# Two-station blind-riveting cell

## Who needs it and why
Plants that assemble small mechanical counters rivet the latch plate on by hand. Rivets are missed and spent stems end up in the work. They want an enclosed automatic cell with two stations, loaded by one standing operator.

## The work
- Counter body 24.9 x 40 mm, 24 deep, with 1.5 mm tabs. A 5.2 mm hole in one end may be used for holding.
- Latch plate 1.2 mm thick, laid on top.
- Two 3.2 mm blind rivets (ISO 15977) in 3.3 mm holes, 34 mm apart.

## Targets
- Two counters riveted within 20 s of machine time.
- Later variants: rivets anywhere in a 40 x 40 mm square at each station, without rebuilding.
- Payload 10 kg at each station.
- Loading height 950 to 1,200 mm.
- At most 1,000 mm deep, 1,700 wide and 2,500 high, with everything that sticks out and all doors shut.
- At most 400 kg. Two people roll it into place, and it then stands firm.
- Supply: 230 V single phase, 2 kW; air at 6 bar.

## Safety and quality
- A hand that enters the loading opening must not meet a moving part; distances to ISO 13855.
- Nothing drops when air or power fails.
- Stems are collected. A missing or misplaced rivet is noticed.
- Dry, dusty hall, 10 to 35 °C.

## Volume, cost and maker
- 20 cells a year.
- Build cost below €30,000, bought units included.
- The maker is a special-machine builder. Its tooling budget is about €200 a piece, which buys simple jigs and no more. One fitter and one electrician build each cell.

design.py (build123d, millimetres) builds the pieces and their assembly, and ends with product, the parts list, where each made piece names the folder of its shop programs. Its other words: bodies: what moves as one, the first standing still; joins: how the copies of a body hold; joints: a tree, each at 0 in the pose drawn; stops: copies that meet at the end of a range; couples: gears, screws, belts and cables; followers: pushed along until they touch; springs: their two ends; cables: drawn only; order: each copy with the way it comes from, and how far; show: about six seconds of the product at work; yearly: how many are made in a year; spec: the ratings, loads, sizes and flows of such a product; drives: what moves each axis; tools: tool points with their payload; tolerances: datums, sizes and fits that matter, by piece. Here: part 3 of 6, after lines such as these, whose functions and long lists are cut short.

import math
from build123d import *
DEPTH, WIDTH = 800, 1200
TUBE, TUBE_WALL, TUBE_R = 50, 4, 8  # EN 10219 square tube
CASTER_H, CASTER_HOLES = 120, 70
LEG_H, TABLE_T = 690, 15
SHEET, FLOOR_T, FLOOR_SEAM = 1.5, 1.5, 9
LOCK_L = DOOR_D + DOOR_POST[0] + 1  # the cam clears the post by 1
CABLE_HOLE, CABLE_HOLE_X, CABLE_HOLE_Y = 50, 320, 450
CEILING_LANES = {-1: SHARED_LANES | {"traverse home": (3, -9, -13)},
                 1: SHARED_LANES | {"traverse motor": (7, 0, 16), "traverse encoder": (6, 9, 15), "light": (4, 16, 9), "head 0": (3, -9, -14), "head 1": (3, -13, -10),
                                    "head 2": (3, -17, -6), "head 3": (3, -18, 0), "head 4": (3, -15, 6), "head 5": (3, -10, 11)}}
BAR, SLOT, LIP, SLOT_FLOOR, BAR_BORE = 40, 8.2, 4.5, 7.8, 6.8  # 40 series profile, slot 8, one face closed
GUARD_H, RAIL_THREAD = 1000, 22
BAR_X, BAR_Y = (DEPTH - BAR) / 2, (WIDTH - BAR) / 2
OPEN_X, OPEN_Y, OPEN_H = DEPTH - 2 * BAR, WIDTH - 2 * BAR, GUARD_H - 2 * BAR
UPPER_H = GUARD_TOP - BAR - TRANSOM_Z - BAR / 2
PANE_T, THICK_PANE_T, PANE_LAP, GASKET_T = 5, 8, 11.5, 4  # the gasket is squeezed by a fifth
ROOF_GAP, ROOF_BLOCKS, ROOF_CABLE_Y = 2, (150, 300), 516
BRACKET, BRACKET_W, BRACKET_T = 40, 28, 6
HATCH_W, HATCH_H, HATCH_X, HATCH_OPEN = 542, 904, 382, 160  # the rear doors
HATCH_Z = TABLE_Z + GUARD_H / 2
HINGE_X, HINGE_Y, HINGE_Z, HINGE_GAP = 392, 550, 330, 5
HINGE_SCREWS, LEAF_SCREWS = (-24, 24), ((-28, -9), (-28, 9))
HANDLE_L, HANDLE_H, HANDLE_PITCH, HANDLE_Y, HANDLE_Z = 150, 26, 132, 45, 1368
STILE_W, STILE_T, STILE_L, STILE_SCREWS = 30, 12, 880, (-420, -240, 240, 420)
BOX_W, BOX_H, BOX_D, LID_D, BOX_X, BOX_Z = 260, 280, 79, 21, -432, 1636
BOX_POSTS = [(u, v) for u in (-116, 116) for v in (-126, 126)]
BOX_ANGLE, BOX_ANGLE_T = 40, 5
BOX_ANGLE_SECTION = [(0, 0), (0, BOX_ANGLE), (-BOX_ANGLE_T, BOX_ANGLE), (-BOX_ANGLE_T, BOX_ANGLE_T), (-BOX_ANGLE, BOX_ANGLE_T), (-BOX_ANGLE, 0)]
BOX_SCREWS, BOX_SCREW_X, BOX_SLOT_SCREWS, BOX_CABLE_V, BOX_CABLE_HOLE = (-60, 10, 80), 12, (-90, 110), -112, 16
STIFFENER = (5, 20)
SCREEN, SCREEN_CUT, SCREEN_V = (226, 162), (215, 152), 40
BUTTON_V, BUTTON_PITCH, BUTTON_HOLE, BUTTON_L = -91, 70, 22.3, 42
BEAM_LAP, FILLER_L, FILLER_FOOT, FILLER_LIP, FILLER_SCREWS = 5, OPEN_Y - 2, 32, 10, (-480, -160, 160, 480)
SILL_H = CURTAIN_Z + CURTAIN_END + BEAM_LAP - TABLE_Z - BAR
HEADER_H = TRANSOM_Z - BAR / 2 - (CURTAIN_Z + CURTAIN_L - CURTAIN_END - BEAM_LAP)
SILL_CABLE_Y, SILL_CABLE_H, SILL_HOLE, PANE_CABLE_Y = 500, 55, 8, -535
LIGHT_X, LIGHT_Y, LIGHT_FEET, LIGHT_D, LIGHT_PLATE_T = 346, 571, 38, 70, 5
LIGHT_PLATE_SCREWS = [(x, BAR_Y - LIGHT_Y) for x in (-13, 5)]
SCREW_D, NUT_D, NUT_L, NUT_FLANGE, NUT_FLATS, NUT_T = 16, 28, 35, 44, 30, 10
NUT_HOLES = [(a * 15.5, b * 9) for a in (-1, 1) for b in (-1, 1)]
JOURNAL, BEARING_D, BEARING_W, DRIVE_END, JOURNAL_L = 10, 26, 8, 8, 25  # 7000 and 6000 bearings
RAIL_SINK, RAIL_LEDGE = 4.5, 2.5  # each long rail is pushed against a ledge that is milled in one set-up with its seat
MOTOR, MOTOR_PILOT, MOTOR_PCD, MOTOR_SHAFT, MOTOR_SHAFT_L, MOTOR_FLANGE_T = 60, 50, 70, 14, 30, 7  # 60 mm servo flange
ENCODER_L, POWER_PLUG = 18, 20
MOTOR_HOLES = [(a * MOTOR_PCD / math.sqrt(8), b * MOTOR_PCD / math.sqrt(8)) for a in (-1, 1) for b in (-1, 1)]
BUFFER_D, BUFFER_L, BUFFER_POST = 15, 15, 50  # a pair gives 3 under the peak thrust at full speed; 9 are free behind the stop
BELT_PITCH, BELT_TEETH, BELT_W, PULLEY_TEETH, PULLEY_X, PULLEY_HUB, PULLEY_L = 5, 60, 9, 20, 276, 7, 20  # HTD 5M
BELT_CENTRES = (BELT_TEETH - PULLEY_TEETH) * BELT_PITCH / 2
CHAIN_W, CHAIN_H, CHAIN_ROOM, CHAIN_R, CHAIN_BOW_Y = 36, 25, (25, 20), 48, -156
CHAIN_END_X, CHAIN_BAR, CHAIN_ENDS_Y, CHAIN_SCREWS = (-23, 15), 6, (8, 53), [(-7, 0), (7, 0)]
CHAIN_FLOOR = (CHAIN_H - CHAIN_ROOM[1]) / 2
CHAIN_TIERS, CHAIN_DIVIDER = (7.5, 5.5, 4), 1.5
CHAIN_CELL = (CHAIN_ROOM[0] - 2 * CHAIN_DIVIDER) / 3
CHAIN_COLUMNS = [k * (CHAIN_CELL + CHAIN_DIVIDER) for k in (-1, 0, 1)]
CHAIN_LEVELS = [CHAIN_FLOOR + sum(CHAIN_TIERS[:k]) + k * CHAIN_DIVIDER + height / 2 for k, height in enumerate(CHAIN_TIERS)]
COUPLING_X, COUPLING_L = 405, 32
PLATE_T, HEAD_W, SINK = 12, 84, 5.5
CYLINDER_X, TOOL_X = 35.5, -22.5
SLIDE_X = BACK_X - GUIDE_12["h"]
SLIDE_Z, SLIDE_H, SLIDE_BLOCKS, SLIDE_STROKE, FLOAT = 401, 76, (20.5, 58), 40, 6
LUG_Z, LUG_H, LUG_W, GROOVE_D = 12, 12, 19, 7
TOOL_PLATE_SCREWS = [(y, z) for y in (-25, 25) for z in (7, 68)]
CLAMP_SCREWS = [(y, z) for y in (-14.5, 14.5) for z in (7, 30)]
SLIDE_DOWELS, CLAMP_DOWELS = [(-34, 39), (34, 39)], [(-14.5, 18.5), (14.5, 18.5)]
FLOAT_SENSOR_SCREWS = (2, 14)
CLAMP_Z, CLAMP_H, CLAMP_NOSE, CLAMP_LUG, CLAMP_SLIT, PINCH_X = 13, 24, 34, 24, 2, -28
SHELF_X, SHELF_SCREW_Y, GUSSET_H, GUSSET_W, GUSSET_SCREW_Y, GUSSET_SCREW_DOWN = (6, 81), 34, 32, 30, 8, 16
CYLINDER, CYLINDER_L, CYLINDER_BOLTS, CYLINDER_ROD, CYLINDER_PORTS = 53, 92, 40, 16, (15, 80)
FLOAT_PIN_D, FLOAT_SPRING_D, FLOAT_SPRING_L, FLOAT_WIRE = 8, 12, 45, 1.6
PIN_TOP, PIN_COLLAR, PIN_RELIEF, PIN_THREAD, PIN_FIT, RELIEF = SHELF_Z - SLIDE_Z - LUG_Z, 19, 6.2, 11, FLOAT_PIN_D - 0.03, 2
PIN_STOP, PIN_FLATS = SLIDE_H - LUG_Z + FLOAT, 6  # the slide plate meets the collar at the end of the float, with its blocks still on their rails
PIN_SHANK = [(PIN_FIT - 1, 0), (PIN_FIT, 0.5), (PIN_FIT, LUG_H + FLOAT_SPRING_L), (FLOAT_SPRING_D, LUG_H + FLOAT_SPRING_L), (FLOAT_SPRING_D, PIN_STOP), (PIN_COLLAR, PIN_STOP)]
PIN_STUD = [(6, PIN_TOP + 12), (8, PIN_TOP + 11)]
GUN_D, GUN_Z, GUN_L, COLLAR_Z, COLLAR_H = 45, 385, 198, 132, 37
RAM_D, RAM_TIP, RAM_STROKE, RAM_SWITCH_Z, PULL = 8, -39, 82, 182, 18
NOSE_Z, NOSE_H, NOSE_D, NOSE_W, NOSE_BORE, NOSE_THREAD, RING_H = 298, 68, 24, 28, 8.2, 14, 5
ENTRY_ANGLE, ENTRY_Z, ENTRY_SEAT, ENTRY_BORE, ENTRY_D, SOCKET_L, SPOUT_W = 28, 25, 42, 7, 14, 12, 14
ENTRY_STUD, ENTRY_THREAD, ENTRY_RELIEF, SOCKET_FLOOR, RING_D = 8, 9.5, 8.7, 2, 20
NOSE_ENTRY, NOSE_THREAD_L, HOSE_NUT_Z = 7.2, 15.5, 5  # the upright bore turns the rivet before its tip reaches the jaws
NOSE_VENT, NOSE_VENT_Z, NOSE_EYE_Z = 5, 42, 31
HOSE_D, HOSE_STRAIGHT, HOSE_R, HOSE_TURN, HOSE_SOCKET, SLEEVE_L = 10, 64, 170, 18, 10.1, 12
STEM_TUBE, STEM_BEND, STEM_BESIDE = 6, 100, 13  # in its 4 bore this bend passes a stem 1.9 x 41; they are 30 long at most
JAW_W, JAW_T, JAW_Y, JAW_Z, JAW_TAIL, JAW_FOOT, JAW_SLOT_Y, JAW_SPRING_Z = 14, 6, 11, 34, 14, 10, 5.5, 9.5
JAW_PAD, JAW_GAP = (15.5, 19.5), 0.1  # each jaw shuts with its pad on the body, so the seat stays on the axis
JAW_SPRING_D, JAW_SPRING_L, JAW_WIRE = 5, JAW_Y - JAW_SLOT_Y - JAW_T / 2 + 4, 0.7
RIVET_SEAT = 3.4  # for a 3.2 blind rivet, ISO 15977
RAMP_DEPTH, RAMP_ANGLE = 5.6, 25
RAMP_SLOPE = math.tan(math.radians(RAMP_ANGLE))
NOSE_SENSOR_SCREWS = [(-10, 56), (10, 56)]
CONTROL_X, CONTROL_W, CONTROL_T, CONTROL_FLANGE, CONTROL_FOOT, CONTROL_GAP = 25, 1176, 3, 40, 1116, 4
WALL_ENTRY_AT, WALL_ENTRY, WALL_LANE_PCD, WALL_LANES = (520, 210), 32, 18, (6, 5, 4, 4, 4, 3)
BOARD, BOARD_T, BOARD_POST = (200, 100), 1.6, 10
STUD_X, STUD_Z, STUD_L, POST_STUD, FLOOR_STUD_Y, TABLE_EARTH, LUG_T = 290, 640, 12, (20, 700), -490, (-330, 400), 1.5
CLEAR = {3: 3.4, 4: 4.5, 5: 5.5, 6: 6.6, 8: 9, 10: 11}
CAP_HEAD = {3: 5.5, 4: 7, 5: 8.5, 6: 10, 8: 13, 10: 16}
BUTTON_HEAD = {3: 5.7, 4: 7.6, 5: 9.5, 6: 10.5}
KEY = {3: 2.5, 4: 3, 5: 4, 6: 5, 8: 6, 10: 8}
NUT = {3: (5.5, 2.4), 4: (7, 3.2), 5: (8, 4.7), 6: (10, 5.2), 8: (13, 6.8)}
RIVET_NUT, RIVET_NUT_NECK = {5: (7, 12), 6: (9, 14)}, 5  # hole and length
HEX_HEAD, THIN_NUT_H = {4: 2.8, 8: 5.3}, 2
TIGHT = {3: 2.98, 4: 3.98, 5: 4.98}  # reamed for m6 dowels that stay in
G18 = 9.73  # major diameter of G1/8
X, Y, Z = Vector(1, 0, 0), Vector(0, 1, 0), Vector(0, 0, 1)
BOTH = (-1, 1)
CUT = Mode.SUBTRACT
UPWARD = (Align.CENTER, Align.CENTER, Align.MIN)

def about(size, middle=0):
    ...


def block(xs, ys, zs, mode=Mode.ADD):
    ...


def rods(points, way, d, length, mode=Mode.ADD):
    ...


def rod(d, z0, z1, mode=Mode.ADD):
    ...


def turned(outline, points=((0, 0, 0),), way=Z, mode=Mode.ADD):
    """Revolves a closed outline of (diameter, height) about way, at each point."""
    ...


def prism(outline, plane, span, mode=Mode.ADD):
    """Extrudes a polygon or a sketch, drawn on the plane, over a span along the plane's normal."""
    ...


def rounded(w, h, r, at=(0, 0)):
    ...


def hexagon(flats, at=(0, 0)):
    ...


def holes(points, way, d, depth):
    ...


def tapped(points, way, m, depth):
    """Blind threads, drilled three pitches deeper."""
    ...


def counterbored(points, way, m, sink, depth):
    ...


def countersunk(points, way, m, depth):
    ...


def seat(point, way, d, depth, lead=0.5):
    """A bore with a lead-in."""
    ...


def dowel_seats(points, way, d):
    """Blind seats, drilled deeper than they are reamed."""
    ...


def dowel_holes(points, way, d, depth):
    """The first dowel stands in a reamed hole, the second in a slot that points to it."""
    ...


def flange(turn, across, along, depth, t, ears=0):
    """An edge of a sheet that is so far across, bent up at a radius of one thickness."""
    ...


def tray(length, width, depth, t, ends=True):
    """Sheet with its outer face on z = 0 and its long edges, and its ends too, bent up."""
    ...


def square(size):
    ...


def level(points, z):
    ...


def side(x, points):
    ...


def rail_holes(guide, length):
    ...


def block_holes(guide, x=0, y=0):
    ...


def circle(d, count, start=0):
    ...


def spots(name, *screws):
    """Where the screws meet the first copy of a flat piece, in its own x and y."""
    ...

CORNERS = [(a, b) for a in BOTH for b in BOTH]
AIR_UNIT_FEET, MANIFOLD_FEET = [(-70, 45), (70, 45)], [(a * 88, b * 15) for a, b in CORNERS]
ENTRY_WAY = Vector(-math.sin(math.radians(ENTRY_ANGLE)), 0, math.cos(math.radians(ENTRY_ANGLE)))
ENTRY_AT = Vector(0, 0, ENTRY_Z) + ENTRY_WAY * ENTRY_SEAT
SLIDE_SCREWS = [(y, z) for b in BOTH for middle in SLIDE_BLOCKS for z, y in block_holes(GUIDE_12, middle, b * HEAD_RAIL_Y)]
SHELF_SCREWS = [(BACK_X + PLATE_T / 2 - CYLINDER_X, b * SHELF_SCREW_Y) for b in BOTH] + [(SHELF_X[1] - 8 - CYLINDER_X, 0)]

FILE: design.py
def make_cylinder_shelf():
    with BuildPart() as shelf:
        block([x - CYLINDER_X for x in SHELF_X], about(HEAD_W), (0, PLATE_T))
        chamfer(shelf.edges().filter_by(Axis.Z).group_by(Axis.X)[0], 12)
        chamfer(shelf.edges().filter_by(Axis.Z).group_by(Axis.X)[-1], 8)
        rod(CYLINDER_ROD + 4, 0, PLATE_T, CUT)
        holes(level(square(CYLINDER_BOLTS), 0), Z, 5, PLATE_T)  # M5
        counterbored(level(SHELF_SCREWS, PLATE_T), -Z, 5, SINK, PLATE_T)
    return shelf.part


def make_slide_plate():
    axis = CYLINDER_X - SLIDE_X
    with BuildPart() as plate:
        block((-PLATE_T, 0), about(HEAD_W), (0, SLIDE_H))
        block((0, 10), about(LUG_W), (LUG_Z, LUG_Z + LUG_H))
        for middle in (LUG_Z - SLIDE_H / 2, LUG_Z + LUG_H + SLIDE_H / 2):  # room for the float pin and its spring
            prism(rounded(LUG_W, SLIDE_H, 3.5, (0, middle)), Plane.YZ, (-GROOVE_D, 0), CUT)
        seat((axis, 0, LUG_Z), Z, FLOAT_PIN_D + 2, LUG_H, 0.3)
        counterbored(side(-PLATE_T, SLIDE_SCREWS), X, 3, PLATE_T - 5, PLATE_T)
        holes(side(-PLATE_T, TOOL_PLATE_SCREWS), X, 5, PLATE_T)  # M5
        dowel_seats(side(-PLATE_T, SLIDE_DOWELS), X, 4)
        turned([(0, 0), (3, 0), (3, 2), (0, 2.5)], [(-8, -HEAD_W / 2, 60)], Y, CUT)  # spot hole in the near edge
    return plate.part


def make_float_pin():
    with BuildPart() as pin:
        turned([(0, 0), *PIN_SHANK, (PIN_COLLAR, PIN_TOP), (PIN_RELIEF, PIN_TOP), (PIN_RELIEF, PIN_TOP + RELIEF), (8, PIN_TOP + RELIEF), *PIN_STUD[::-1], (0, PIN_STUD[0][1])])  # M8 at the top
        for b in BOTH:
            block(about(20), (b * 8.5, b * 12), (PIN_TOP - PIN_FLATS, PIN_TOP), CUT)
        tapped([(0, 0, 0)], Z, 4, PIN_THREAD)
    return pin.part


def make_float_spring():
    with BuildPart() as spring:
        rod(FLOAT_SPRING_D, 0, FLOAT_SPRING_L)
        rod(FLOAT_SPRING_D - 2 * FLOAT_WIRE, 0, FLOAT_SPRING_L, CUT)
    return spring.part


def make_tool_plate():
    with BuildPart() as plate:
        block((-PLATE_T, 0), about(HEAD_W), (0, SLIDE_H))
        counterbored(side(-PLATE_T, TOOL_PLATE_SCREWS), X, 5, SINK, PLATE_T)
        counterbored(side(0, CLAMP_SCREWS), -X, 5, SINK, PLATE_T)
        for pair in (SLIDE_DOWELS, CLAMP_DOWELS):
            dowel_holes(side(0, pair), -X, 4, PLATE_T)
    return plate.part


def make_gun_clamp():
    back = SLIDE_X - 2 * PLATE_T - TOOL_X
    half = [(back, 20), (20.5, 20), (20.5, 29), (-14, 29), (-24, 19), (-24, CLAMP_LUG / 2), (-CLAMP_NOSE, CLAMP_LUG / 2)]
    with BuildPart() as clamp:
        with BuildSketch(Plane.XY.offset(CLAMP_Z)) as outline:
            Polygon(*half, *[(x, -y) for x, y in reversed(half)], align=None)
            fillet([v for v in outline.vertices() if (round(v.X, 1), abs(round(v.Y))) == half[1]], 4.5)
        extrude(amount=CLAMP_H)
        block((25, back), about(40), (0, CLAMP_Z))
        seat((0, 0, CLAMP_Z + CLAMP_H), -Z, GUN_D, CLAMP_H)
        block((-CLAMP_NOSE, 0), about(CLAMP_SLIT), (CLAMP_Z, CLAMP_Z + CLAMP_H), CUT)
        tapped(side(back, CLAMP_SCREWS[1::2]), -X, 5, 11)
        holes(side(back, CLAMP_SCREWS[::2]), -X, 5, back - 25)  # M5
        dowel_seats(side(back, CLAMP_DOWELS), -X, 4)
        holes([(PINCH_X, 0, CLAMP_Z + CLAMP_H / 2)], -Y, CLEAR[4], CLAMP_LUG / 2)
        holes([(PINCH_X, 0, CLAMP_Z + CLAMP_H / 2)], Y, 4, CLAMP_LUG / 2)  # M4
    return clamp.part


def make_nose_lock_ring():
    with BuildPart() as ring:
        rod(RING_D, 0, RING_H)
        chamfer(ring.edges().filter_by(GeomType.CIRCLE), 0.5)
        rod(NOSE_THREAD, 0, RING_H, CUT)  # M14 x 1
        for b in BOTH:
            block(about(20), (b * 9, b * 12), (0, RING_H), CUT)
    return ring.part


def make_nose_body():
    across = Vector(ENTRY_WAY.Z, 0, -ENTRY_WAY.X)
    front, lip = -NOSE_D / 2, ENTRY_AT - across * 7
    top, toe = ENTRY_AT + across * ((front - ENTRY_AT.X) / across.X), lip + ENTRY_WAY * ((front - lip.X) / ENTRY_WAY.X)
    with BuildPart() as nose:
        Box(NOSE_D, NOSE_W, NOSE_H, align=UPWARD)
        with BuildSketch(mode=Mode.PRIVATE) as spout:
            Polygon((0, 0), (0, NOSE_H), (front, NOSE_H), (front, top.Z), (lip.X, lip.Z), (front, toe.Z), (front, 0), align=None)
            fillet([v for v in spout.vertices() if abs(v.X - front) < 0.01 and 1 < v.Y < NOSE_H - 1], 2.6)
        prism(spout.sketch, Plane.XZ, about(SPOUT_W))
        for b in BOTH:  # the jaws' slots
            prism(rounded(JAW_W + 0.2, 2 * (JAW_Z + JAW_TAIL + 3), 3.2), Plane.XZ, sorted((b * JAW_SLOT_Y, b * NOSE_W)), CUT)
        block(about(JAW_W + 0.2), about(NOSE_W), (0, JAW_FOOT + 0.3), CUT)
        rod(NOSE_BORE, JAW_FOOT, NOSE_H, CUT)
        turned([(0, 0), (NOSE_THREAD, 0), (NOSE_THREAD, NOSE_THREAD_L), (13, NOSE_THREAD_L), (13, NOSE_THREAD_L + 2.5), (0, NOSE_THREAD_L + 2.5)], [(0, 0, NOSE_H)], -Z, CUT)  # M14 x 1
        turned([(0, 0), (10, 0), (10, ENTRY_THREAD), (9, ENTRY_THREAD), (9, ENTRY_THREAD + 2.5), (NOSE_ENTRY, ENTRY_THREAD + 2.5), (NOSE_ENTRY, ENTRY_SEAT), (0, ENTRY_SEAT)], [ENTRY_AT], -ENTRY_WAY, CUT)  # M10 x 1
        holes([(-front, 0, NOSE_VENT_Z)], -X, NOSE_VENT, NOSE_D / 2)  # lets the feed air out
        holes([(front, b * JAW_Y, JAW_Z) for b in BOTH], X, TIGHT[3], NOSE_D)
        holes([(-front, 0, NOSE_EYE_Z)], -X, 3.4, NOSE_D / 2)  # the sensor looks in here
        tapped(side(-front, NOSE_SENSOR_SCREWS), -X, 3, 7)
    return nose.part


def make_nose_jaw(width=JAW_W):
    inner, toe, foot, pad = -JAW_T / 2, JAW_GAP - JAW_Y, JAW_FOOT - JAW_Z, JAW_SLOT_Y - JAW_Y
    low, high = (z - JAW_Z for z in JAW_PAD)
    spread = RAMP_DEPTH / math.sqrt(1 - RAMP_SLOPE ** 2)
    with BuildPart() as jaw:
        with BuildSketch(Plane.YZ) as outline:
            Polygon((toe, -JAW_Z), (inner, -JAW_Z), (-inner, 8 - JAW_Z), (-inner, JAW_TAIL), (inner, JAW_TAIL), (inner, high + inner - pad), (pad, high), (pad, low),
                    (inner, low), (inner, foot), (toe, foot), align=None)
            fillet([v for v in outline.vertices() if abs(v.X - inner) < 0.01 and foot - 1 < v.Y < 0], 2.2)
        extrude(amount=width / 2, both=True)
        with BuildSketch(Plane.XY.offset(foot)):
            Polygon((-spread, -JAW_Y), (spread, -JAW_Y), (0, RAMP_DEPTH - JAW_Y), align=None)
        extrude(amount=2 * JAW_FOOT, dir=(0, -RAMP_SLOPE, -1), mode=CUT)
        holes([(0, -JAW_Y, foot)], -Z, RIVET_SEAT, JAW_FOOT)
        holes([(-width / 2, 0, 0)], X, 3.1, width)
        holes([(0, inner, 0)], Y, 2, JAW_T)  # oil hole
        holes([(0, inner, JAW_SPRING_Z)], Y, JAW_SPRING_D + 0.5, 4)
    return jaw.part


def make_jaw_spring():
    with BuildPart() as spring:
        rod(JAW_SPRING_D, 0, JAW_SPRING_L)
        rod(JAW_SPRING_D - 2 * JAW_WIRE, 0, JAW_SPRING_L, CUT)
    return spring.part


def make_entry_tube():
    with BuildPart() as tube:
        turned([(ENTRY_BORE, -ENTRY_STUD), (ENTRY_RELIEF, -ENTRY_STUD), (10, 0.65 - ENTRY_STUD), (10, -RELIEF), (ENTRY_RELIEF, -RELIEF), (ENTRY_RELIEF, 0), (ENTRY_D, 0),
                (ENTRY_D, SOCKET_L - 0.65), (ENTRY_D - 1.3, SOCKET_L), (HOSE_SOCKET, SOCKET_L), (HOSE_SOCKET, SOCKET_FLOOR), (ENTRY_BORE, SOCKET_FLOOR)])  # M10 x 1 at the foot, M14 x 1 at the top
    return tube.part


# ---------------------------------------------------------------- guard

def bar_section():
    face, under, flank = BAR / 2, BAR / 2 - LIP, 12
    room = [(10, flank), (SLOT_FLOOR - 2, SLOT_FLOOR), (2 - SLOT_FLOOR, SLOT_FLOOR), (-10, flank)]
    with BuildSketch(mode=Mode.PRIVATE) as section:
        RectangleRounded(BAR, BAR, 2)
        for turn in (-90, 0, 90):
            Polygon((SLOT / 2, face), (SLOT / 2, under), (10, under), *room, (-10, under), (-SLOT / 2, under), (-SLOT / 2, face), rotation=turn, align=None, mode=CUT)
        Polygon((10, face - 2), *room, (-10, face - 2), rotation=180, align=None, mode=CUT)
        with Locations(*square(BAR - 10)):
            RectangleRounded(6, 6, 0.5, mode=CUT)
        Circle(BAR_BORE / 2, mode=CUT)
    return section.sketch


def make_guard_upright():
    with BuildPart() as upright:
        prism(bar_section(), Plane.XY, about(GUARD_H))
        counterbored([(BAR / 2, 0, b * (GUARD_H - BAR) / 2) for b in BOTH], -X, 8, BAR / 2 - SLOT_FLOOR, BAR / 2 + SLOT_FLOOR)
    return upright.part


def make_guard_side_rail():
    with BuildPart() as rail:
        prism(bar_section(), Plane.XY, about(OPEN_X))
        for b in BOTH:
            holes([(0, 0, b * OPEN_X / 2)], -b * Z, 8, RAIL_THREAD)  # M8
    return rail.part


def make_guard_long_rail():
    with BuildPart() as rail:
        prism(bar_section(), Plane.XY, about(OPEN_Y))
    return rail.part


def make_light_plate():
    with BuildPart() as plate:
        prism(rounded(LIGHT_FEET + 12, LIGHT_FEET + 12, 4), Plane.XY, (-LIGHT_PLATE_T, 0))
        prism(rounded(10, 50, 4.5, (0, -27)), Plane.XY, (-LIGHT_PLATE_T, 0), CUT)  # cable way
        countersunk(level(LIGHT_PLATE_SCREWS, 0), -Z, 6, LIGHT_PLATE_T)
        holes(level(square(LIGHT_FEET), 0), -Z, 4, LIGHT_PLATE_T)  # M4
    return plate.part


def make_pane(width, height, cable_holes=()):
    with BuildPart() as pane:
        Box(width + 2 * PANE_LAP, height + 2 * PANE_LAP, PANE_T, align=UPWARD)
        if cable_holes:
            holes(level(cable_holes, 0), Z, BOX_CABLE_HOLE, PANE_T)
    return pane.part


def make_side_pane():
    return make_pane(OPEN_X, OPEN_H)


def make_front_pane():
    return make_pane(OPEN_Y, UPPER_H, spots("Front pane", "Pane grommet"))


def filler(height, foot_length):
    """A strip with a foot that is screwed to a profile, and a lip that stiffens its free edge."""
    block(about(FILLER_L), about(height - 4 * SHEET), (0, SHEET))
    flange(0, height, foot_length, FILLER_FOOT, SHEET)
    flange(180, height, FILLER_L, FILLER_LIP, SHEET)
    holes([(y, height / 2, BAR / 2) for y in FILLER_SCREWS], -Y, CLEAR[6], SHEET)


def make_sill_strip():
    with BuildPart() as strip:
        filler(SILL_H, FILLER_L)
        holes(level(spots("Sill strip", "Sill grommet"), 0), Z, SILL_HOLE, SHEET)
    return strip.part


def make_header_strip():
    with BuildPart() as strip:
        filler(HEADER_H, FILLER_L - 2 * BRACKET)
    return strip.part


def make_roof_pane():
    with BuildPart() as roof:
        prism(rounded(OPEN_X - 2 * ROOF_GAP, OPEN_Y - 2 * ROOF_GAP, 3), Plane.XY, (0, PANE_T))
        holes(level(spots("Roof pane", "Roof screw"), 0), Z, 7, PANE_T)
        block(about(10, LIGHT_X), (ROOF_CABLE_Y, ROOF_CABLE_Y + 14), (0, PANE_T), CUT)  # for the stack light's cable
        holes([(LIGHT_X, ROOF_CABLE_Y + v, 0) for v in (0, 14)], Z, 10, PANE_T)
    return roof.part


def make_guard_door():
    with BuildPart() as door:
        prism(rounded(HATCH_W, HATCH_H, 3, (HINGE_GAP + HATCH_W / 2, 0)), Plane.XY, (0, THICK_PANE_T))
        holes([(-y, b * HINGE_Z + z, 0) for b in BOTH for y, z in LEAF_SCREWS], Z, 7, THICK_PANE_T)
        holes([(HINGE_Y - HANDLE_Y, HANDLE_Z - HATCH_Z + b * HANDLE_PITCH / 2, 0) for b in BOTH], Z, 7, THICK_PANE_T)
        holes([(HINGE_Y - HANDLE_Y, z, 0) for z in STILE_SCREWS], Z, 7, THICK_PANE_T)
    return door.part


def make_door_stile():
    with BuildPart() as stile:  # keeps the door's free edge straight between its two latches
        Box(STILE_L, STILE_W, STILE_T, align=UPWARD)
        holes([(z, 0, 0) for z in STILE_SCREWS], Z, 5, STILE_T)  # M5
        holes([(HANDLE_Z - HATCH_Z + b * HANDLE_PITCH / 2, 0, 0) for b in BOTH], Z, CLEAR[6], STILE_T)
    return stile.part

def make_box_bracket():
    with BuildPart() as bracket:
        prism(BOX_ANGLE_SECTION, Plane.XY, about(BOX_H))
        holes([(0, BAR / 2, v) for v in BOX_SLOT_SCREWS], -X, CLEAR[6], BOX_ANGLE_T)
        holes([(BOX_X + DEPTH / 2 + BOX_SCREW_X, 0, v) for v in BOX_SCREWS], Y, 5, BOX_ANGLE_T)  # M5
        holes([(BOX_X + DEPTH / 2 + BOX_SCREW_X + 4, 0, BOX_CABLE_V)], Y, BOX_CABLE_HOLE, BOX_ANGLE_T)
    return bracket.part


def make_box_stiffener():
    with BuildPart() as bar:  # spreads the screws' pull over the box's wall
        block((-STIFFENER[0], 0), (BOX_SCREWS[0] - 20, BOX_SCREWS[-1] + 20), (2 * SHEET, 2 * SHEET + STIFFENER[1]))
        holes([(0, v, BOX_SCREW_X) for v in BOX_SCREWS], -X, CLEAR[5], STIFFENER[0])
    return bar.part


def make_operator_box():
    with BuildPart() as box:
        tray(BOX_W, BOX_H, BOX_D, SHEET)
        block(about(SCREEN_CUT[0]), about(SCREEN_CUT[1], SCREEN_V), (0, SHEET), CUT)
        holes([(k * BUTTON_PITCH, BUTTON_V, 0) for k in (-1, 0, 1)], Z, BUTTON_HOLE, SHEET)  # IEC 60947-5-1, 22 mm
        holes(level(BOX_POSTS, 0), Z, CLEAR[4], SHEET)
        holes([(BOX_W / 2, v, BOX_SCREW_X) for v in BOX_SCREWS], -X, 6, SHEET)
        holes([(BOX_W / 2, BOX_CABLE_V, BOX_SCREW_X + 4)], -X, BOX_CABLE_HOLE + 1, SHEET)
    return box.part


def make_box_lid():
    with BuildPart() as lid:
        tray(BOX_W, BOX_H, LID_D - 0.5, SHEET)
        holes(level(BOX_POSTS, 0), Z, 5, SHEET)
    return lid.part


# ---------------------------------------------------------------- bought: fasteners

def key_socket(flats, top, depth):
    prism(hexagon(flats), Plane.XY, (top - depth, top), CUT)


def shank(m, length):
    tip = min(0.12 * m, 0.6)
    return [(0, -length), (m - 2 * tip, -length), (m, tip - length)]


def make_cap_screw(m, length):
    head = CAP_HEAD[m]
    with BuildPart() as screw:
        turned([*shank(m, length), (m, 0), (head, 0), (head, 0.9 * m), (0.9 * head, m), (0, m)])
        key_socket(KEY[m], m, 0.55 * m)
    return screw.part


def make_button_screw(m, length):
    head = BUTTON_HEAD[m]
    with BuildPart() as screw:
        turned([*shank(m, length), (m, 0), (head, 0), (head, 0.08 * m), (0.9 * head, 0.22 * m), (0.7 * head, 0.41 * m), (0.8 * m, 0.55 * m), (0, 0.55 * m)])
        key_socket(0.62 * m, 0.55 * m, 0.33 * m)
    return screw.part


def make_countersunk_screw(m, length):
    with BuildPart() as screw:
        turned([*shank(m, length), (m, -0.62 * m), (2.24 * m, 0), (0, 0)])
        key_socket(0.6 * m, 0, 0.38 * m)
    return screw.part


def make_hexagon_bolt(m, length):
    with BuildPart() as bolt:
        turned([*shank(m, length), (m, 0), (0, 0)])
        prism(hexagon(NUT[m][0]), Plane.XY, (0, HEX_HEAD[m]))
    return bolt.part


def make_set_screw(m, length):
    with BuildPart() as screw:
        turned([*shank(m, length), (m, 0), (0, 0)])
        key_socket(m / 2, 0, 2)
    return screw.part


def make_dowel(d, length):
    with BuildPart() as dowel:
        rod(d, 0, length)
        chamfer(dowel.edges().filter_by(GeomType.CIRCLE), 0.3)
    return dowel.part


def make_locating_pin():
    with BuildPart() as pin:  # its land is no higher than the latch plate, which cannot cock on it
        turned([(0, 0), (2.4, 0), (3, 0.3), (3, 7), (1.2, 10), (0, 10)])
    return pin.part


def make_ring(bore, outside, height):
    with BuildPart() as ring:
        turned([(bore, 0), (outside, 0), (outside, height), (bore, height)])
    return ring.part


def make_thin_nut(d, flats, zs):
    with BuildPart() as nut:
        prism(hexagon(flats), Plane.XY, zs)
        rod(d, *zs, CUT)
    return nut.part


def make_nut(m):
    return make_thin_nut(m, NUT[m][0], (0, NUT[m][1]))


def make_rivet_nut(m):
    d, length = RIVET_NUT[m]
    with BuildPart() as nut:  # as set: flush, with its bulge behind the tube's wall
        turned([(CLEAR[m], 0), (d, 0), (d, -TUBE_WALL), (d + 3, -TUBE_WALL), (d + 3, -TUBE_WALL - 1.5), (d, -TUBE_WALL - 1.5), (d, -length),
                (m, -length), (m, -RIVET_NUT_NECK), (CLEAR[m], -RIVET_NUT_NECK)])
    return nut.part


def make_earth_stud():
    with BuildPart() as stud:
        turned([(0, 0), (13, 0), (13, 1), (10, 1), (10, 4), (5, 4), (5, STUD_L), (0, STUD_L)])
        prism(hexagon(NUT[5][0]), Plane.XY, (4, 4 + NUT[5][1]))
    return stud.part


def make_door_pivot():
    with BuildPart() as screw:
        turned([*shank(6, 11), (6, 0), (7.97, 0), (7.97, 10), (13, 10), (13, 15), (12, 15.5), (0, 15.5)])
        key_socket(4, 15.5, 3.3)
    return screw.part


def make_slot_nut(m):
    with BuildPart() as nut:
        prism([(-9, -LIP), (9, -LIP), (9, -LIP - 2.5), (6.5, -LIP - 5), (-6.5, -LIP - 5), (-9, -LIP - 2.5)], Plane.YZ, about(7.8))
        rod(7.7, -LIP, 2.2 - LIP)
        rod(m, -LIP - 5, 0, CUT)
    return nut.part


def make_corner_bracket():
    with BuildPart() as bracket:
        prism([(0, 0), (BRACKET, 0), (BRACKET, BRACKET_T), (BRACKET_T, BRACKET), (0, BRACKET)], Plane.XZ, about(BRACKET_W))
        block((BRACKET_T, BRACKET), about(BRACKET_W - 7), (BRACKET_T, BRACKET), CUT)
        holes([(BAR / 2, 0, 0)], Z, 7, BRACKET_T)
        holes([(0, 0, BAR / 2)], X, 7, BRACKET_T)
    return bracket.part


def make_roof_block():
    with BuildPart() as holder:
        prism(rounded(BRACKET_W, BRACKET_W, 2), Plane.XY, (0, 30))
        counterbored([(0, 0, 30)], -Z, 6, 30 - BRACKET_T, 30)
        holes([(0, BRACKET_W / 2, 20)], -Y, 5, BRACKET_W / 2)
    return holder.part


def make_board_standoff():
    with BuildPart() as standoff:
        prism(hexagon(5.5), Plane.XY, (0, BOARD_POST))
        rod(3, -5, 0)
        rod(3, BOARD_POST - 7, BOARD_POST, CUT)
    return standoff.part


def make_box_standoff():
    length = BOX_D + LID_D - 2 * SHEET
    with BuildPart() as standoff:
        prism(hexagon(7), Plane.XY, (0, length))
        rod(4, 0, 10, CUT)
        rod(4, length - 10, length, CUT)
    return standoff.part


# ---------------------------------------------------------------- bought: casters, locks, hinges

PAD_OFFSET, WHEEL_OFFSET, WHEEL_D, WHEEL_W = -24, 52, 56, 30


def make_caster_swivel():
    with BuildPart() as swivel:
        prism(rounded(95, 95, 10), Plane.XY, (-8, 0))
        holes(level(square(CASTER_HOLES), 0), -Z, 9, 8)
        turned([(0, -8), (76, -8), (76, -13), (72, -13), (72, -14.5), (76, -14.5), (76, -20), (0, -20)])
    return swivel.part


def make_caster_body():
    axle = WHEEL_D / 2 - CASTER_H
    with BuildPart() as body:
        for z, d, y in ((-20, 70, 0), (-56, 78, -6)):
            with BuildSketch(Plane.XY.offset(z)):
                with Locations((0, y)):
                    Circle(d / 2)
        loft()
        turned([(0, -56), (88, -56), (98, -62), (98, -90), (0, -90)], [(0, PAD_OFFSET, 0)])
        prism([(-42, -28), (PAD_OFFSET - 53, -58), (PAD_OFFSET - 53, -87), (-20, -87), (-20, -28)], Plane.YZ, about(31))
        prism([(10, -30), (36, -30), (WHEEL_OFFSET + 14, axle + 8), (WHEEL_OFFSET + 14, axle - 10), (WHEEL_OFFSET - 14, axle - 10), (10, -70)], Plane.YZ, about(WHEEL_W + 14))
        holes([(-WHEEL_W / 2 - 0.5, WHEEL_OFFSET, axle)], X, WHEEL_D + 6, WHEEL_W + 1)
        rods([(-WHEEL_W / 2 - 9, WHEEL_OFFSET, axle)], X, 10, WHEEL_W + 18)
        for a in BOTH:  # windows to the handwheel
            block((a * 16.5, a * 50), (-50, 8), (-52, -30), CUT)
        holes([(0, -10, -50)], Z, 58, 18)
    return body.part


def make_caster_handwheel():
    with BuildPart() as wheel:
        with BuildSketch(Plane.XY.offset(-50)):
            with Locations((0, -10)):
                Circle(28)
                with PolarLocations(30, 10):
                    Circle(5, mode=CUT)
        extrude(amount=18)
    return wheel.part


def make_caster_pad():
    with BuildPart() as pad:
        turned([(0, -90), (90, -90), (96, -96), (96, -101), (99, -102), (99, -110), (0, -110)], [(0, PAD_OFFSET, 0)])
    return pad.part


def make_caster_wheel():
    with BuildPart() as wheel:
        turned([(10, -WHEEL_W / 2), (WHEEL_D - 8, -WHEEL_W / 2), (WHEEL_D, 5 - WHEEL_W / 2), (WHEEL_D, WHEEL_W / 2 - 5), (WHEEL_D - 8, WHEEL_W / 2), (10, WHEEL_W / 2)],
               [(0, WHEEL_OFFSET + 0.01, WHEEL_D / 2 - CASTER_H)], X)
    return wheel.part


def make_lock_housing():
    with BuildPart() as housing:
        turned([(12.1, -4), (21, -4), (24, -2), (24, 0), (19, 0), (19, LOCK_L - 1), (12.1, LOCK_L - 1)])
    return housing.part


def make_lock_plug():
    with BuildPart() as plug_:
        rod(12, -4, LOCK_L)
        block(about(8), about(8), (LOCK_L, LOCK_L + 3))
        block(about(8), about(2), (-4, 12), CUT)
        rod(5, LOCK_L - 7, LOCK_L + 3, CUT)
    return plug_.part


def make_lock_cam():
    with BuildPart() as cam:
        prism(rounded(46, 18, 4, (14, 0)), Plane.XY, (LOCK_L, LOCK_L + 3))
        block(about(8), about(8), (LOCK_L, LOCK_L + 3), CUT)
    return cam.part


def make_hinge_frame_leaf():
    wall = OPEN_Y / 2 - HINGE_Y
    with BuildPart() as leaf:
        block((-22, 6), (wall - 3, wall), about(64))
        rod(12, -22, 22)
        block(about(10), (0, wall), about(44))
        block(about(16), (-8, wall), about(20), CUT)
        rod(5, -10, 10)
        holes([(BAR_X - HINGE_X, wall, z) for z in HINGE_SCREWS], -Y, CLEAR[6], 3)
    return leaf.part


def make_hinge_door_leaf():
    back = HATCH_X - HINGE_X
    with BuildPart() as leaf:
        block((back, back + 5), (-40, -7), about(32))
        block((back, 0), (-8, 0), about(19.9))
        rod(12, -9.95, 9.95)
        rod(5.08, -10, 10, CUT)
        holes(side(back, LEAF_SCREWS), X, 5, 5)
    return leaf.part


def make_door_handle():
    with BuildPart() as handle:
        prism(rounded(HANDLE_L, 2 * HANDLE_H, 3), Plane.XZ, about(20))
        block(about(HANDLE_L), about(20), (-HANDLE_H, 0), CUT)
        prism(rounded(HANDLE_L - 36, 2 * HANDLE_H - 18, 6), Plane.XZ, about(20), CUT)
        holes([(a * HANDLE_PITCH / 2, 0, 0) for a in BOTH], Z, 6, 12)
    return handle.part


def make_door_switch():
    with BuildPart() as switch:
        block((-BAR / 2 - 3, -BAR / 2), about(52), (-32, 0))
        block((-BAR / 2 - 3, -8), about(22), (0, 40))
        holes([(-BAR / 2, b * 18, -BAR / 2) for b in BOTH], -X, CLEAR[6], 3)
    return switch.part


def make_door_magnet():
    with BuildPart() as magnet:
        block((-8, HATCH_X - THICK_PANE_T - BAR_X), about(22), (14, 40))
    return magnet.part


def make_gasket(width, height):
    with BuildPart() as gasket:
        block(about(width + BAR - 2 * SLOT_FLOOR), about(height + BAR - 2 * SLOT_FLOOR), (PANE_T, PANE_T + GASKET_T))
        block(about(width), about(height), (PANE_T, PANE_T + GASKET_T), CUT)
    return gasket.part


def make_table_grommet():
    with BuildPart() as grommet:
        turned([(44, -TABLE_T - 2), (CABLE_HOLE, -TABLE_T - 2), (CABLE_HOLE + 3, -TABLE_T), (CABLE_HOLE, -TABLE_T), (CABLE_HOLE, 0), (58, 0), (58, 2), (47, 2), (44, 0)])
    return grommet.part


def make_grommet(hole_d, bore, wall):
    with BuildPart() as grommet:
        turned([(bore, -wall - 2), (hole_d, -wall - 2), (hole_d + 3, -wall), (hole_d, -wall), (hole_d, 0), (hole_d + 4, 0), (hole_d + 4, 1.5), (bore + 2, 1.5), (bore, 0)])
    return grommet.part


def make_cable_entry(hole_d, wall, lanes):
    with BuildPart() as entry:
        turned([(0, -wall - 2), (hole_d, -wall - 2), (hole_d + 3, -wall), (hole_d, -wall), (hole_d, 0), (hole_d + 8, 0), (hole_d + 8, 2), (0, 2)])
        for d, x, y in lanes:
            holes([(x, y, 2)], -Z, d + 0.1, wall + 4)
    return entry.part


def make_ceiling_entry(b):
    return make_cable_entry(CABLE_HOLE, SHEET, [(d, x, b * y) for d, x, y in CEILING_LANES[b].values()])


def make_wall_entry():
    return make_cable_entry(WALL_ENTRY, CONTROL_T, [(d, *at) for d, at in zip(WALL_LANES, circle(WALL_LANE_PCD, len(WALL_LANES)))])


# ---------------------------------------------------------------- bought: guides and drives

def rail_section(guide, play):
    w, h = guide["rail"] / 2 + play, guide["rail_h"]
    half = [(w, -play), (w, 0.45 * h), (w - 1, 0.58 * h), (w - 1, 0.68 * h), (w, 0.8 * h), (w, h + play)]
    return [*half, *[(-y, z) for y, z in reversed(half)]]


def make_rail(guide, length):
    with BuildPart() as rail:
        prism(rail_section(guide, 0), Plane.YZ, about(length))
        turned([(0, 0), (6, 0), (6, RAIL_SINK), (3.5, RAIL_SINK), (3.5, guide["rail_h"]), (0, guide["rail_h"])], [(x, 0, guide["rail_h"]) for x in rail_holes(guide, length)], -Z, CUT)
    return rail.part


def make_guide_block(guide, seals=0):
    with BuildPart() as runner:
        block(about(guide["steel"]), about(guide["w"]), (guide["gap"], guide["h"]))
        block(about(guide["length"] - 2 * seals), about(guide["w"] - 1), (guide["gap"], guide["h"] - 0.5))
        prism(rail_section(guide, 0.05), Plane.YZ, about(guide["length"]), CUT)
        holes(level(block_holes(guide), guide["h"]), -Z, 3, guide["deep"])
    return runner.part


def make_block_seals(guide, seals):
    with BuildPart() as ends:
        for a in BOTH:
            block((a * (guide["length"] / 2 - seals), a * guide["length"] / 2), about(guide["w"] - 1), (guide["gap"], guide["h"] - 0.5))
        prism(rail_section(guide, 0.05), Plane.YZ, about(guide["length"]), CUT)
    return ends.part


def make_ball_screw(span, drive):
    end = JOURNAL_L + drive
    with BuildPart() as screw:
        turned([(0, -span - 9), (JOURNAL - 1, -span - 9), (JOURNAL, -span - 8.5), (JOURNAL, -span), (14, -span), (14, 4 - span), (SCREW_D, 5 - span), (SCREW_D, -6), (14, -5), (14, 0),
                (JOURNAL, 0), (JOURNAL, JOURNAL_L), (DRIVE_END, JOURNAL_L), (DRIVE_END, end - 0.5), (DRIVE_END - 1, end), (0, end)])
        block((DRIVE_END / 2 - 0.5, DRIVE_END), about(DRIVE_END), (JOURNAL_L + 1, end), CUT)
    return screw.part


def make_ball_nut():
    with BuildPart() as nut:
        turned([(SCREW_D + 0.1, -NUT_L), (NUT_D - 1.6, -NUT_L), (NUT_D - 0.02, 0.8 - NUT_L), (NUT_D - 0.02, 0), (NUT_FLANGE, 0), (NUT_FLANGE, NUT_T), (SCREW_D + 0.1, NUT_T)])
        block(about(NUT_FLANGE), about(NUT_FLATS), (-NUT_L, NUT_T), Mode.INTERSECT)
        holes(level(NUT_HOLES, 0), Z, CLEAR[4], NUT_T)
    return nut.part


def make_bearing_outer():
    with BuildPart() as ring:
        turned([(15.1, 0.4), (21, 0.4), (21, 0), (BEARING_D - 0.6, 0), (BEARING_D, 0.3), (BEARING_D, BEARING_W - 0.3), (BEARING_D - 0.6, BEARING_W), (21, BEARING_W), (21, BEARING_W - 0.4), (15.1, BEARING_W - 0.4)])
    return ring.part


def make_bearing_lock_nut():
    with BuildPart() as nut:
        prism(hexagon(16), Plane.XY, (2, 8))
        rod(14.5, 0, 2)
        rod(JOURNAL, 0, 8, CUT)
    return nut.part


def make_coupling():
    with BuildPart() as coupling:
        turned([(DRIVE_END, 0), (28, 0), (28, 12), (24, 12), (24, 14), (28, 14), (28, 18), (24, 18), (24, 20), (28, 20), (28, COUPLING_L), (MOTOR_SHAFT, COUPLING_L), (MOTOR_SHAFT, 14), (DRIVE_END, 14)])
        holes([(14, 0, z) for z in (6, COUPLING_L - 6)], -X, 5.5, 3)
    return coupling.part


def motor_section():
    with BuildSketch(mode=Mode.PRIVATE) as section:
        Rectangle(MOTOR, MOTOR)
        chamfer(section.vertices(), 17)
    return section.sketch


def make_motor(length):
    with BuildPart() as motor:
        prism(rounded(MOTOR, MOTOR, 3), Plane.XY, (-MOTOR_FLANGE_T, 0))
        prism(motor_section(), Plane.XY, (ENCODER_L - length, -MOTOR_FLANGE_T))
        rod(MOTOR_PILOT - 0.02, 0, 3)
        block((MOTOR / 2, MOTOR / 2 + 10), about(14, -5), about(16, -POWER_PLUG))
        turned([(0, ENCODER_L - length), (10.1, ENCODER_L - length), (10.1, ENCODER_L + 5 - length), (33, ENCODER_L + 5 - length), (33, -8), (MOTOR_SHAFT + 0.1, -8), (MOTOR_SHAFT + 0.1, 3), (0, 3)], mode=CUT)
        holes(level(MOTOR_HOLES, 0), -Z, CLEAR[4], MOTOR_FLANGE_T)
    return motor.part


def make_encoder(length):
    with BuildPart() as encoder:
        prism(motor_section(), Plane.XY, (-length, ENCODER_L - length))
        block((MOTOR / 2, MOTOR / 2 + 10), about(14, -5), (2 - length, ENCODER_L - 2 - length))
        rod(10.1, 6 - length, ENCODER_L - length, CUT)
    return encoder.part


def make_rotor(length):
    core = ENCODER_L + 5.1 - length
    with BuildPart() as rotor:
        turned([(0, 7 - length), (10, 7 - length), (10, core), (32, core), (32, -8.1), (MOTOR_SHAFT, -8.1), (MOTOR_SHAFT, MOTOR_SHAFT_L - 0.5), (MOTOR_SHAFT - 1, MOTOR_SHAFT_L), (0, MOTOR_SHAFT_L)])
        block((MOTOR_SHAFT / 2 - 0.5, MOTOR_SHAFT), about(MOTOR_SHAFT), (8, MOTOR_SHAFT_L), CUT)
    return rotor.part


PULLEY_R = PULLEY_TEETH * BELT_PITCH / (2 * math.pi)
BELT_LAND, BELT_BACK = 0.57, 1.17


def make_pulley(bore, flange_z):
    with BuildPart() as pulley:  # the two have one flange each, on opposite sides, so the belt slides on endwise
        with BuildSketch(Plane.XY.offset(PULLEY_HUB)):
            Circle(PULLEY_R - BELT_LAND)
            with PolarLocations(PULLEY_R - BELT_LAND, PULLEY_TEETH, 180 / PULLEY_TEETH):
                RectangleRounded(4.3, 3.25, 1.4, mode=CUT)
        extrude(amount=PULLEY_L - PULLEY_HUB)
        rod(23, 0, PULLEY_HUB)
        rod(36, flange_z, flange_z + 1)
        rod(bore, 0, PULLEY_L, CUT)
        holes([(0, 0, PULLEY_HUB / 2)], X, 4, 12)
    return pulley.part


def belt_point(s, h):
    """The point s along the belt's pitch line and h outside it."""
    loops, s = divmod(s, BELT_CENTRES + math.pi * PULLEY_R)
    turn = max(s - BELT_CENTRES, 0) / PULLEY_R
    x, y = min(s, BELT_CENTRES) + (PULLEY_R + h) * math.sin(turn), (PULLEY_R + h) * math.cos(turn)
    return (BELT_CENTRES - x, -y) if loops else (x, y)


def make_timing_belt():
    tooth = ((-1.6, 0), (-1.3, 1.1), (-0.6, 1.9), (0.6, 1.9), (1.3, 1.1), (1.6, 0))
    with BuildPart() as belt:
        with BuildSketch():
            with Locations((BELT_CENTRES / 2, 0)):
                SlotCenterToCenter(BELT_CENTRES, 2 * (PULLEY_R + BELT_BACK))
            Polygon(*[belt_point((k + 0.5) * BELT_PITCH + u, -BELT_LAND - h) for k in range(BELT_TEETH) for u, h in tooth][::-1], align=None, mode=CUT)
        extrude(amount=BELT_W / 2, both=True)
    return belt.part


def make_buffer(d, height, m):
    with BuildPart() as buffer:
        rod(d, 0, height)
        rod(m, -m - 2, 0)
    return buffer.part


def make_buffer_post():
    with BuildPart() as post:
        prism(hexagon(8), Plane.XY, (0, BUFFER_POST))
        rod(4, -8, 0)
        rod(4, BUFFER_POST - 10, BUFFER_POST, CUT)
    return post.part


def make_chain_end():
    with BuildPart() as end:
        block(CHAIN_END_X, about(CHAIN_W), (0, CHAIN_H))
        fillet(end.edges().filter_by(Axis.Y).group_by(Axis.Z)[-1].sort_by(Axis.X)[-1], 6)
        block((CHAIN_END_X[0] + CHAIN_BAR, CHAIN_END_X[1]), about(CHAIN_ROOM[0]), (CHAIN_FLOOR, CHAIN_H), CUT)
        for column in CHAIN_COLUMNS:  # the cells under its cross bar, as in the links
            for height, middle in zip(CHAIN_TIERS, CHAIN_LEVELS):
                block(CHAIN_END_X, about(CHAIN_CELL, column), about(height, middle), CUT)
        countersunk(level(CHAIN_SCREWS, CHAIN_FLOOR), -Z, 3, CHAIN_FLOOR)
    return end.part


def make_proximity_sensor(reach):
    with BuildPart() as sensor:
        rod(8, -reach, 18)
        prism(hexagon(11), Plane.XY, (0, 3))
    return sensor.part


# ---------------------------------------------------------------- bought: air and oil

def make_slide_cylinder():
    half = CYLINDER / 2
    with BuildPart() as body:
        prism(rounded(CYLINDER, CYLINDER, 4), Plane.XY, (0, CYLINDER_L))
        for a, b in CORNERS:
            block(about(4, a * 8), (b * (half - 4), b * half), (0, CYLINDER_L), CUT)  # for reed switches
            block(about(1.5, a * 18), (b * (half - 1), b * half), (0, CYLINDER_L), CUT)
        block(about(1.5), (-half, 1 - half), (0, CYLINDER_L), CUT)
        rod(40, 16, 78, CUT)
        rod(CYLINDER_ROD + 0.1, 0, CYLINDER_L, CUT)
        counterbored(level(square(CYLINDER_BOLTS), CYLINDER_L), -Z, 5, 12, CYLINDER_L)
        holes([(half, 0, CYLINDER_PORTS[0])], -X, G18, 5)
        holes([(0, half, CYLINDER_PORTS[1])], -Y, G18, 5)
        holes([(half, 0, CYLINDER_PORTS[0])], -X, 3, 12)
        holes([(0, half, CYLINDER_PORTS[1] - 1)], -Y, 3, 12)
    return body.part


STOP_Z = CYLINDER_L + SLIDE_STROKE


def make_cylinder_rod():
    with BuildPart() as piston:
        turned([(0, 2), (8, 2), (8, -PLATE_T), (CYLINDER_ROD, -PLATE_T), (CYLINDER_ROD, 58), (39.9, 58), (39.9, 78), (CYLINDER_ROD, 78), (CYLINDER_ROD, STOP_Z), (14, STOP_Z), (14, STOP_Z + 37), (12, STOP_Z + 38), (0, STOP_Z + 38)])
    return piston.part


def make_stroke_nut():
    with BuildPart() as nut:
        turned([(14, STOP_Z), (28, STOP_Z), (28, STOP_Z + 5), (26.5, STOP_Z + 5.5), (28, STOP_Z + 6), (28, STOP_Z + 22), (14, STOP_Z + 22)])
    return nut.part


def make_reed_switch():
    with BuildPart() as switch:
        block(about(4), (-4, 0.5), about(22))
    return switch.part


def make_speed_controller(thread, d, length, spout):
    stud = min(0.6 * thread, 4.5)
    with BuildPart() as valve:
        turned([(0.3 * thread, -stud), (thread, -stud), (thread, 0), (d, 0), (d, 0.5 * length), (0.75 * d, 0.55 * length), (0.75 * d, 0.68 * length), (0.3 * d, 0.68 * length), (0.3 * d, 0.85 * length),
                (0.65 * d, 0.85 * length), (0.65 * d, length), (0, length), (0, 0.3 * length), (0.3 * thread, 0.3 * length)])
        rods([(0.3 * d, 0, 0.28 * length)], X, 0.8 * d, spout - 0.3 * d)
    return valve.part


def make_pin_cylinder():
    with BuildPart() as body:
        rod(15, -12, 16)
        prism(hexagon(19), Plane.XY, (0, 4))
        prism(hexagon(13), Plane.XY, (16, 20))
        rod(7, 20, 28)
        rod(10, -10, 14, CUT)
        rod(5.1, -12, -10, CUT)
    return body.part


def make_pin_cylinder_rod():
    with BuildPart() as piston:
        turned([(0, -15), (4, -15), (5, -14.5), (5, 8), (9.9, 8), (9.9, 14), (0, 14)])
    return piston.part


def make_pin_switch():
    with BuildPart() as switch:
        block(about(4, -4), (-18, -4), (5, 15))
        rod(15, 0, 16, CUT)
    return switch.part


def make_gun_barrel():
    with BuildPart() as barrel:
        turned([(RAM_D + 0.1, -33), (NOSE_THREAD, -33), (NOSE_THREAD, -14), (20, -14), (20, -7), (28, -3), (28, 0), (GUN_D - 1, 0), (GUN_D, 0.5), (GUN_D, GUN_L - 0.5), (GUN_D - 1, GUN_L),
                (28, GUN_L), (28, GUN_L + 8), (20, GUN_L + 8), (20, GUN_L + 21), (13, GUN_L + 21), (13, GUN_L + 29), (12, GUN_L + 29), (12, GUN_L + 41), (4, GUN_L + 41),
                (4, GUN_L - 6), (38, GUN_L - 6), (38, 6), (RAM_D + 0.1, 6)])
        holes([(-3, -GUN_D / 2, 23)], Y, 3, 1.5)  # socket of a plug screw
    return barrel.part


GUN_PORTS = [(0, 32, COLLAR_Z + 9), (0, 32, COLLAR_Z + 27)]


def make_gun_collar():
    with BuildPart() as collar:
        rod(52, COLLAR_Z, COLLAR_Z + COLLAR_H)
        block((-26, -16), about(20), (COLLAR_Z, COLLAR_Z + COLLAR_H))
        block((-34, -16), about(14), (COLLAR_Z + 20, COLLAR_Z + COLLAR_H))
        block((-10, 2), (-27, -20), (COLLAR_Z, COLLAR_Z + COLLAR_H))  # rib over the air passage
        rods(GUN_PORTS, -Y, 11, 12)
        rod(GUN_D, COLLAR_Z, COLLAR_Z + COLLAR_H, CUT)
        holes([(-26, 0, COLLAR_Z + 11)], X, 5, 3.2)
    return collar.part


def make_gun_ram():
    foot = 7 + RAM_STROKE
    with BuildPart() as ram:  # a funnel in its nosepiece finds the mandrel
        turned([(2.2, RAM_TIP + 1.6), (4, RAM_TIP), (RAM_D - 2, RAM_TIP), (RAM_D, RAM_TIP + 3), (RAM_D, foot), (37.9, foot), (37.9, GUN_L - 6), (4, GUN_L - 6), (4, GUN_L - 16), (30, GUN_L - 16), (30, foot + 8), (6, foot + 8),
                (6, RAM_TIP + 4), (2.2, RAM_TIP + 4)])
    return ram.part


def make_gun_puller():
    foot = 15 + RAM_STROKE
    with BuildPart() as puller:
        turned([(2.4, RAM_TIP + 4.1), (5.9, RAM_TIP + 4.1), (5.9, foot), (29.9, foot), (29.9, foot + 20), (2.4, foot + 20)])
    return puller.part


def make_ram_switch():
    with BuildPart() as switch:
        block(about(6), (20, GUN_D / 2 + 5), about(22))
        rod(GUN_D, -11, 11, CUT)
    return switch.part


def make_float_sensor():
    with BuildPart() as sensor:
        block(about(10), (0, 4), (-4, 19))
        block((-30, -5), (1, 9), about(8))
        holes([(0, 0, z) for z in FLOAT_SENSOR_SCREWS], Y, CLEAR[3], 4)
    return sensor.part


def make_rivet_sensor():
    face = NOSE_D / 2
    with BuildPart() as sensor:
        block((face, face + 10), about(NOSE_W), (50, 60))
        block((face, face + 10), about(12), (14, 36))
        block((face, face + 10), about(8), (0, 5))
        block((face + 7, face + 10), about(8), (0, 60))
        counterbored(side(face + 10, NOSE_SENSOR_SCREWS), -X, 3, 4, 10)
    return sensor.part


def make_feed_hose():
    with BuildPart() as hose:
        with BuildLine(Plane.XZ):
            straight = Line((0, 2), (0, HOSE_STRAIGHT))
            bend = JernArc(straight @ 1, straight % 1, HOSE_R, -HOSE_TURN)
            Line(bend @ 1, bend @ 1 + (bend % 1) * SLEEVE_L)
        with BuildSketch(Plane.XY.offset(2)):
            Circle(HOSE_D / 2)
            Circle(ENTRY_BORE / 2, mode=CUT)
        sweep()
    return hose.part


def make_hose_nut():
    top = SOCKET_L + 5
    with BuildPart() as nut:
        turned([(ENTRY_D, HOSE_NUT_Z), (17, HOSE_NUT_Z), (17, top - 2), (14, top), (HOSE_D, top), (HOSE_D, SOCKET_L), (ENTRY_D, SOCKET_L)])
    return nut.part


def make_hose_coupling():
    with BuildPart() as coupling:
        turned([(HOSE_D, -SLEEVE_L), (12, -SLEEVE_L), (12, 2 - SLEEVE_L), (14, 2 - SLEEVE_L), (14, SLEEVE_L - 2), (12, SLEEVE_L - 2), (12, SLEEVE_L), (HOSE_D, SLEEVE_L),
                (HOSE_D, 1), (ENTRY_BORE, 1), (ENTRY_BORE, 0), (HOSE_D, 0)])
    return coupling.part


def make_hose_clip():
    with BuildPart() as clip:
        block((-8, 20), about(16), (0, 3))
        block((8, 20), about(16), (0, OPEN_X / 2 - CABLE_HOLE_X + STEM_BESIDE + 6))
        for d, out in ((HOSE_D, OPEN_X / 2 - CABLE_HOLE_X), (STEM_TUBE, OPEN_X / 2 - CABLE_HOLE_X + STEM_BESIDE)):
            holes([(8, 0, out)], X, d + 0.1, 12)
            block((8, 20), (0, 8), about(0.7 * d, out), CUT)
        holes([(0, 0, 0)], Z, CLEAR[6], 3)
    return clip.part


def foot_plate(width, height, feet):
    block(about(width), about(height), (0, 3))
    holes(level(feet, 0), Z, CLEAR[4], 3)


def make_air_unit():
    with BuildPart() as unit:
        block(about(160), (10, 55), (0, 3))
        holes(level(AIR_UNIT_FEET, 0), Z, CLEAR[4], 3)
        for x in (-56, 0, 56):  # shut-off valve, filter-regulator, soft-start and dump valve with pressure switch
            block(about(48, x), about(44), (3, 51))
        rods([(-88, 0, 28)], X, 18, 176)
        rods([(0, 22, 28)], Y, 34, 50)
        rods([(0, -22, 28)], -Y, 40, 95)
        rods([(0, 0, 51)], Z, 42, 22)
        block(about(10, -56), about(44), (51, 66))
        block(about(30, 56), (-62, -22), (12, 44))
    return unit.part


def make_valve_manifold():
    with BuildPart() as manifold:
        foot_plate(188, 50, MANIFOLD_FEET)
        block(about(160), about(50), (3, 26))
        rods([(-88, 0, 15)], X, 15, 176)
    return manifold.part


def make_solenoid_valve():
    with BuildPart() as valve:
        block(about(18), about(60), (26, 53))
        block(about(17), (30, 68), (27, 53))
        rods([(0, b * 10, 53) for b in BOTH], Z, 12, 14)
    return valve.part


def make_return_solenoid():
    with BuildPart() as solenoid:  # the second coil of a 5/3 valve, which raises slide or ram
        block(about(17), (-68, -30), (27, 53))
    return solenoid.part
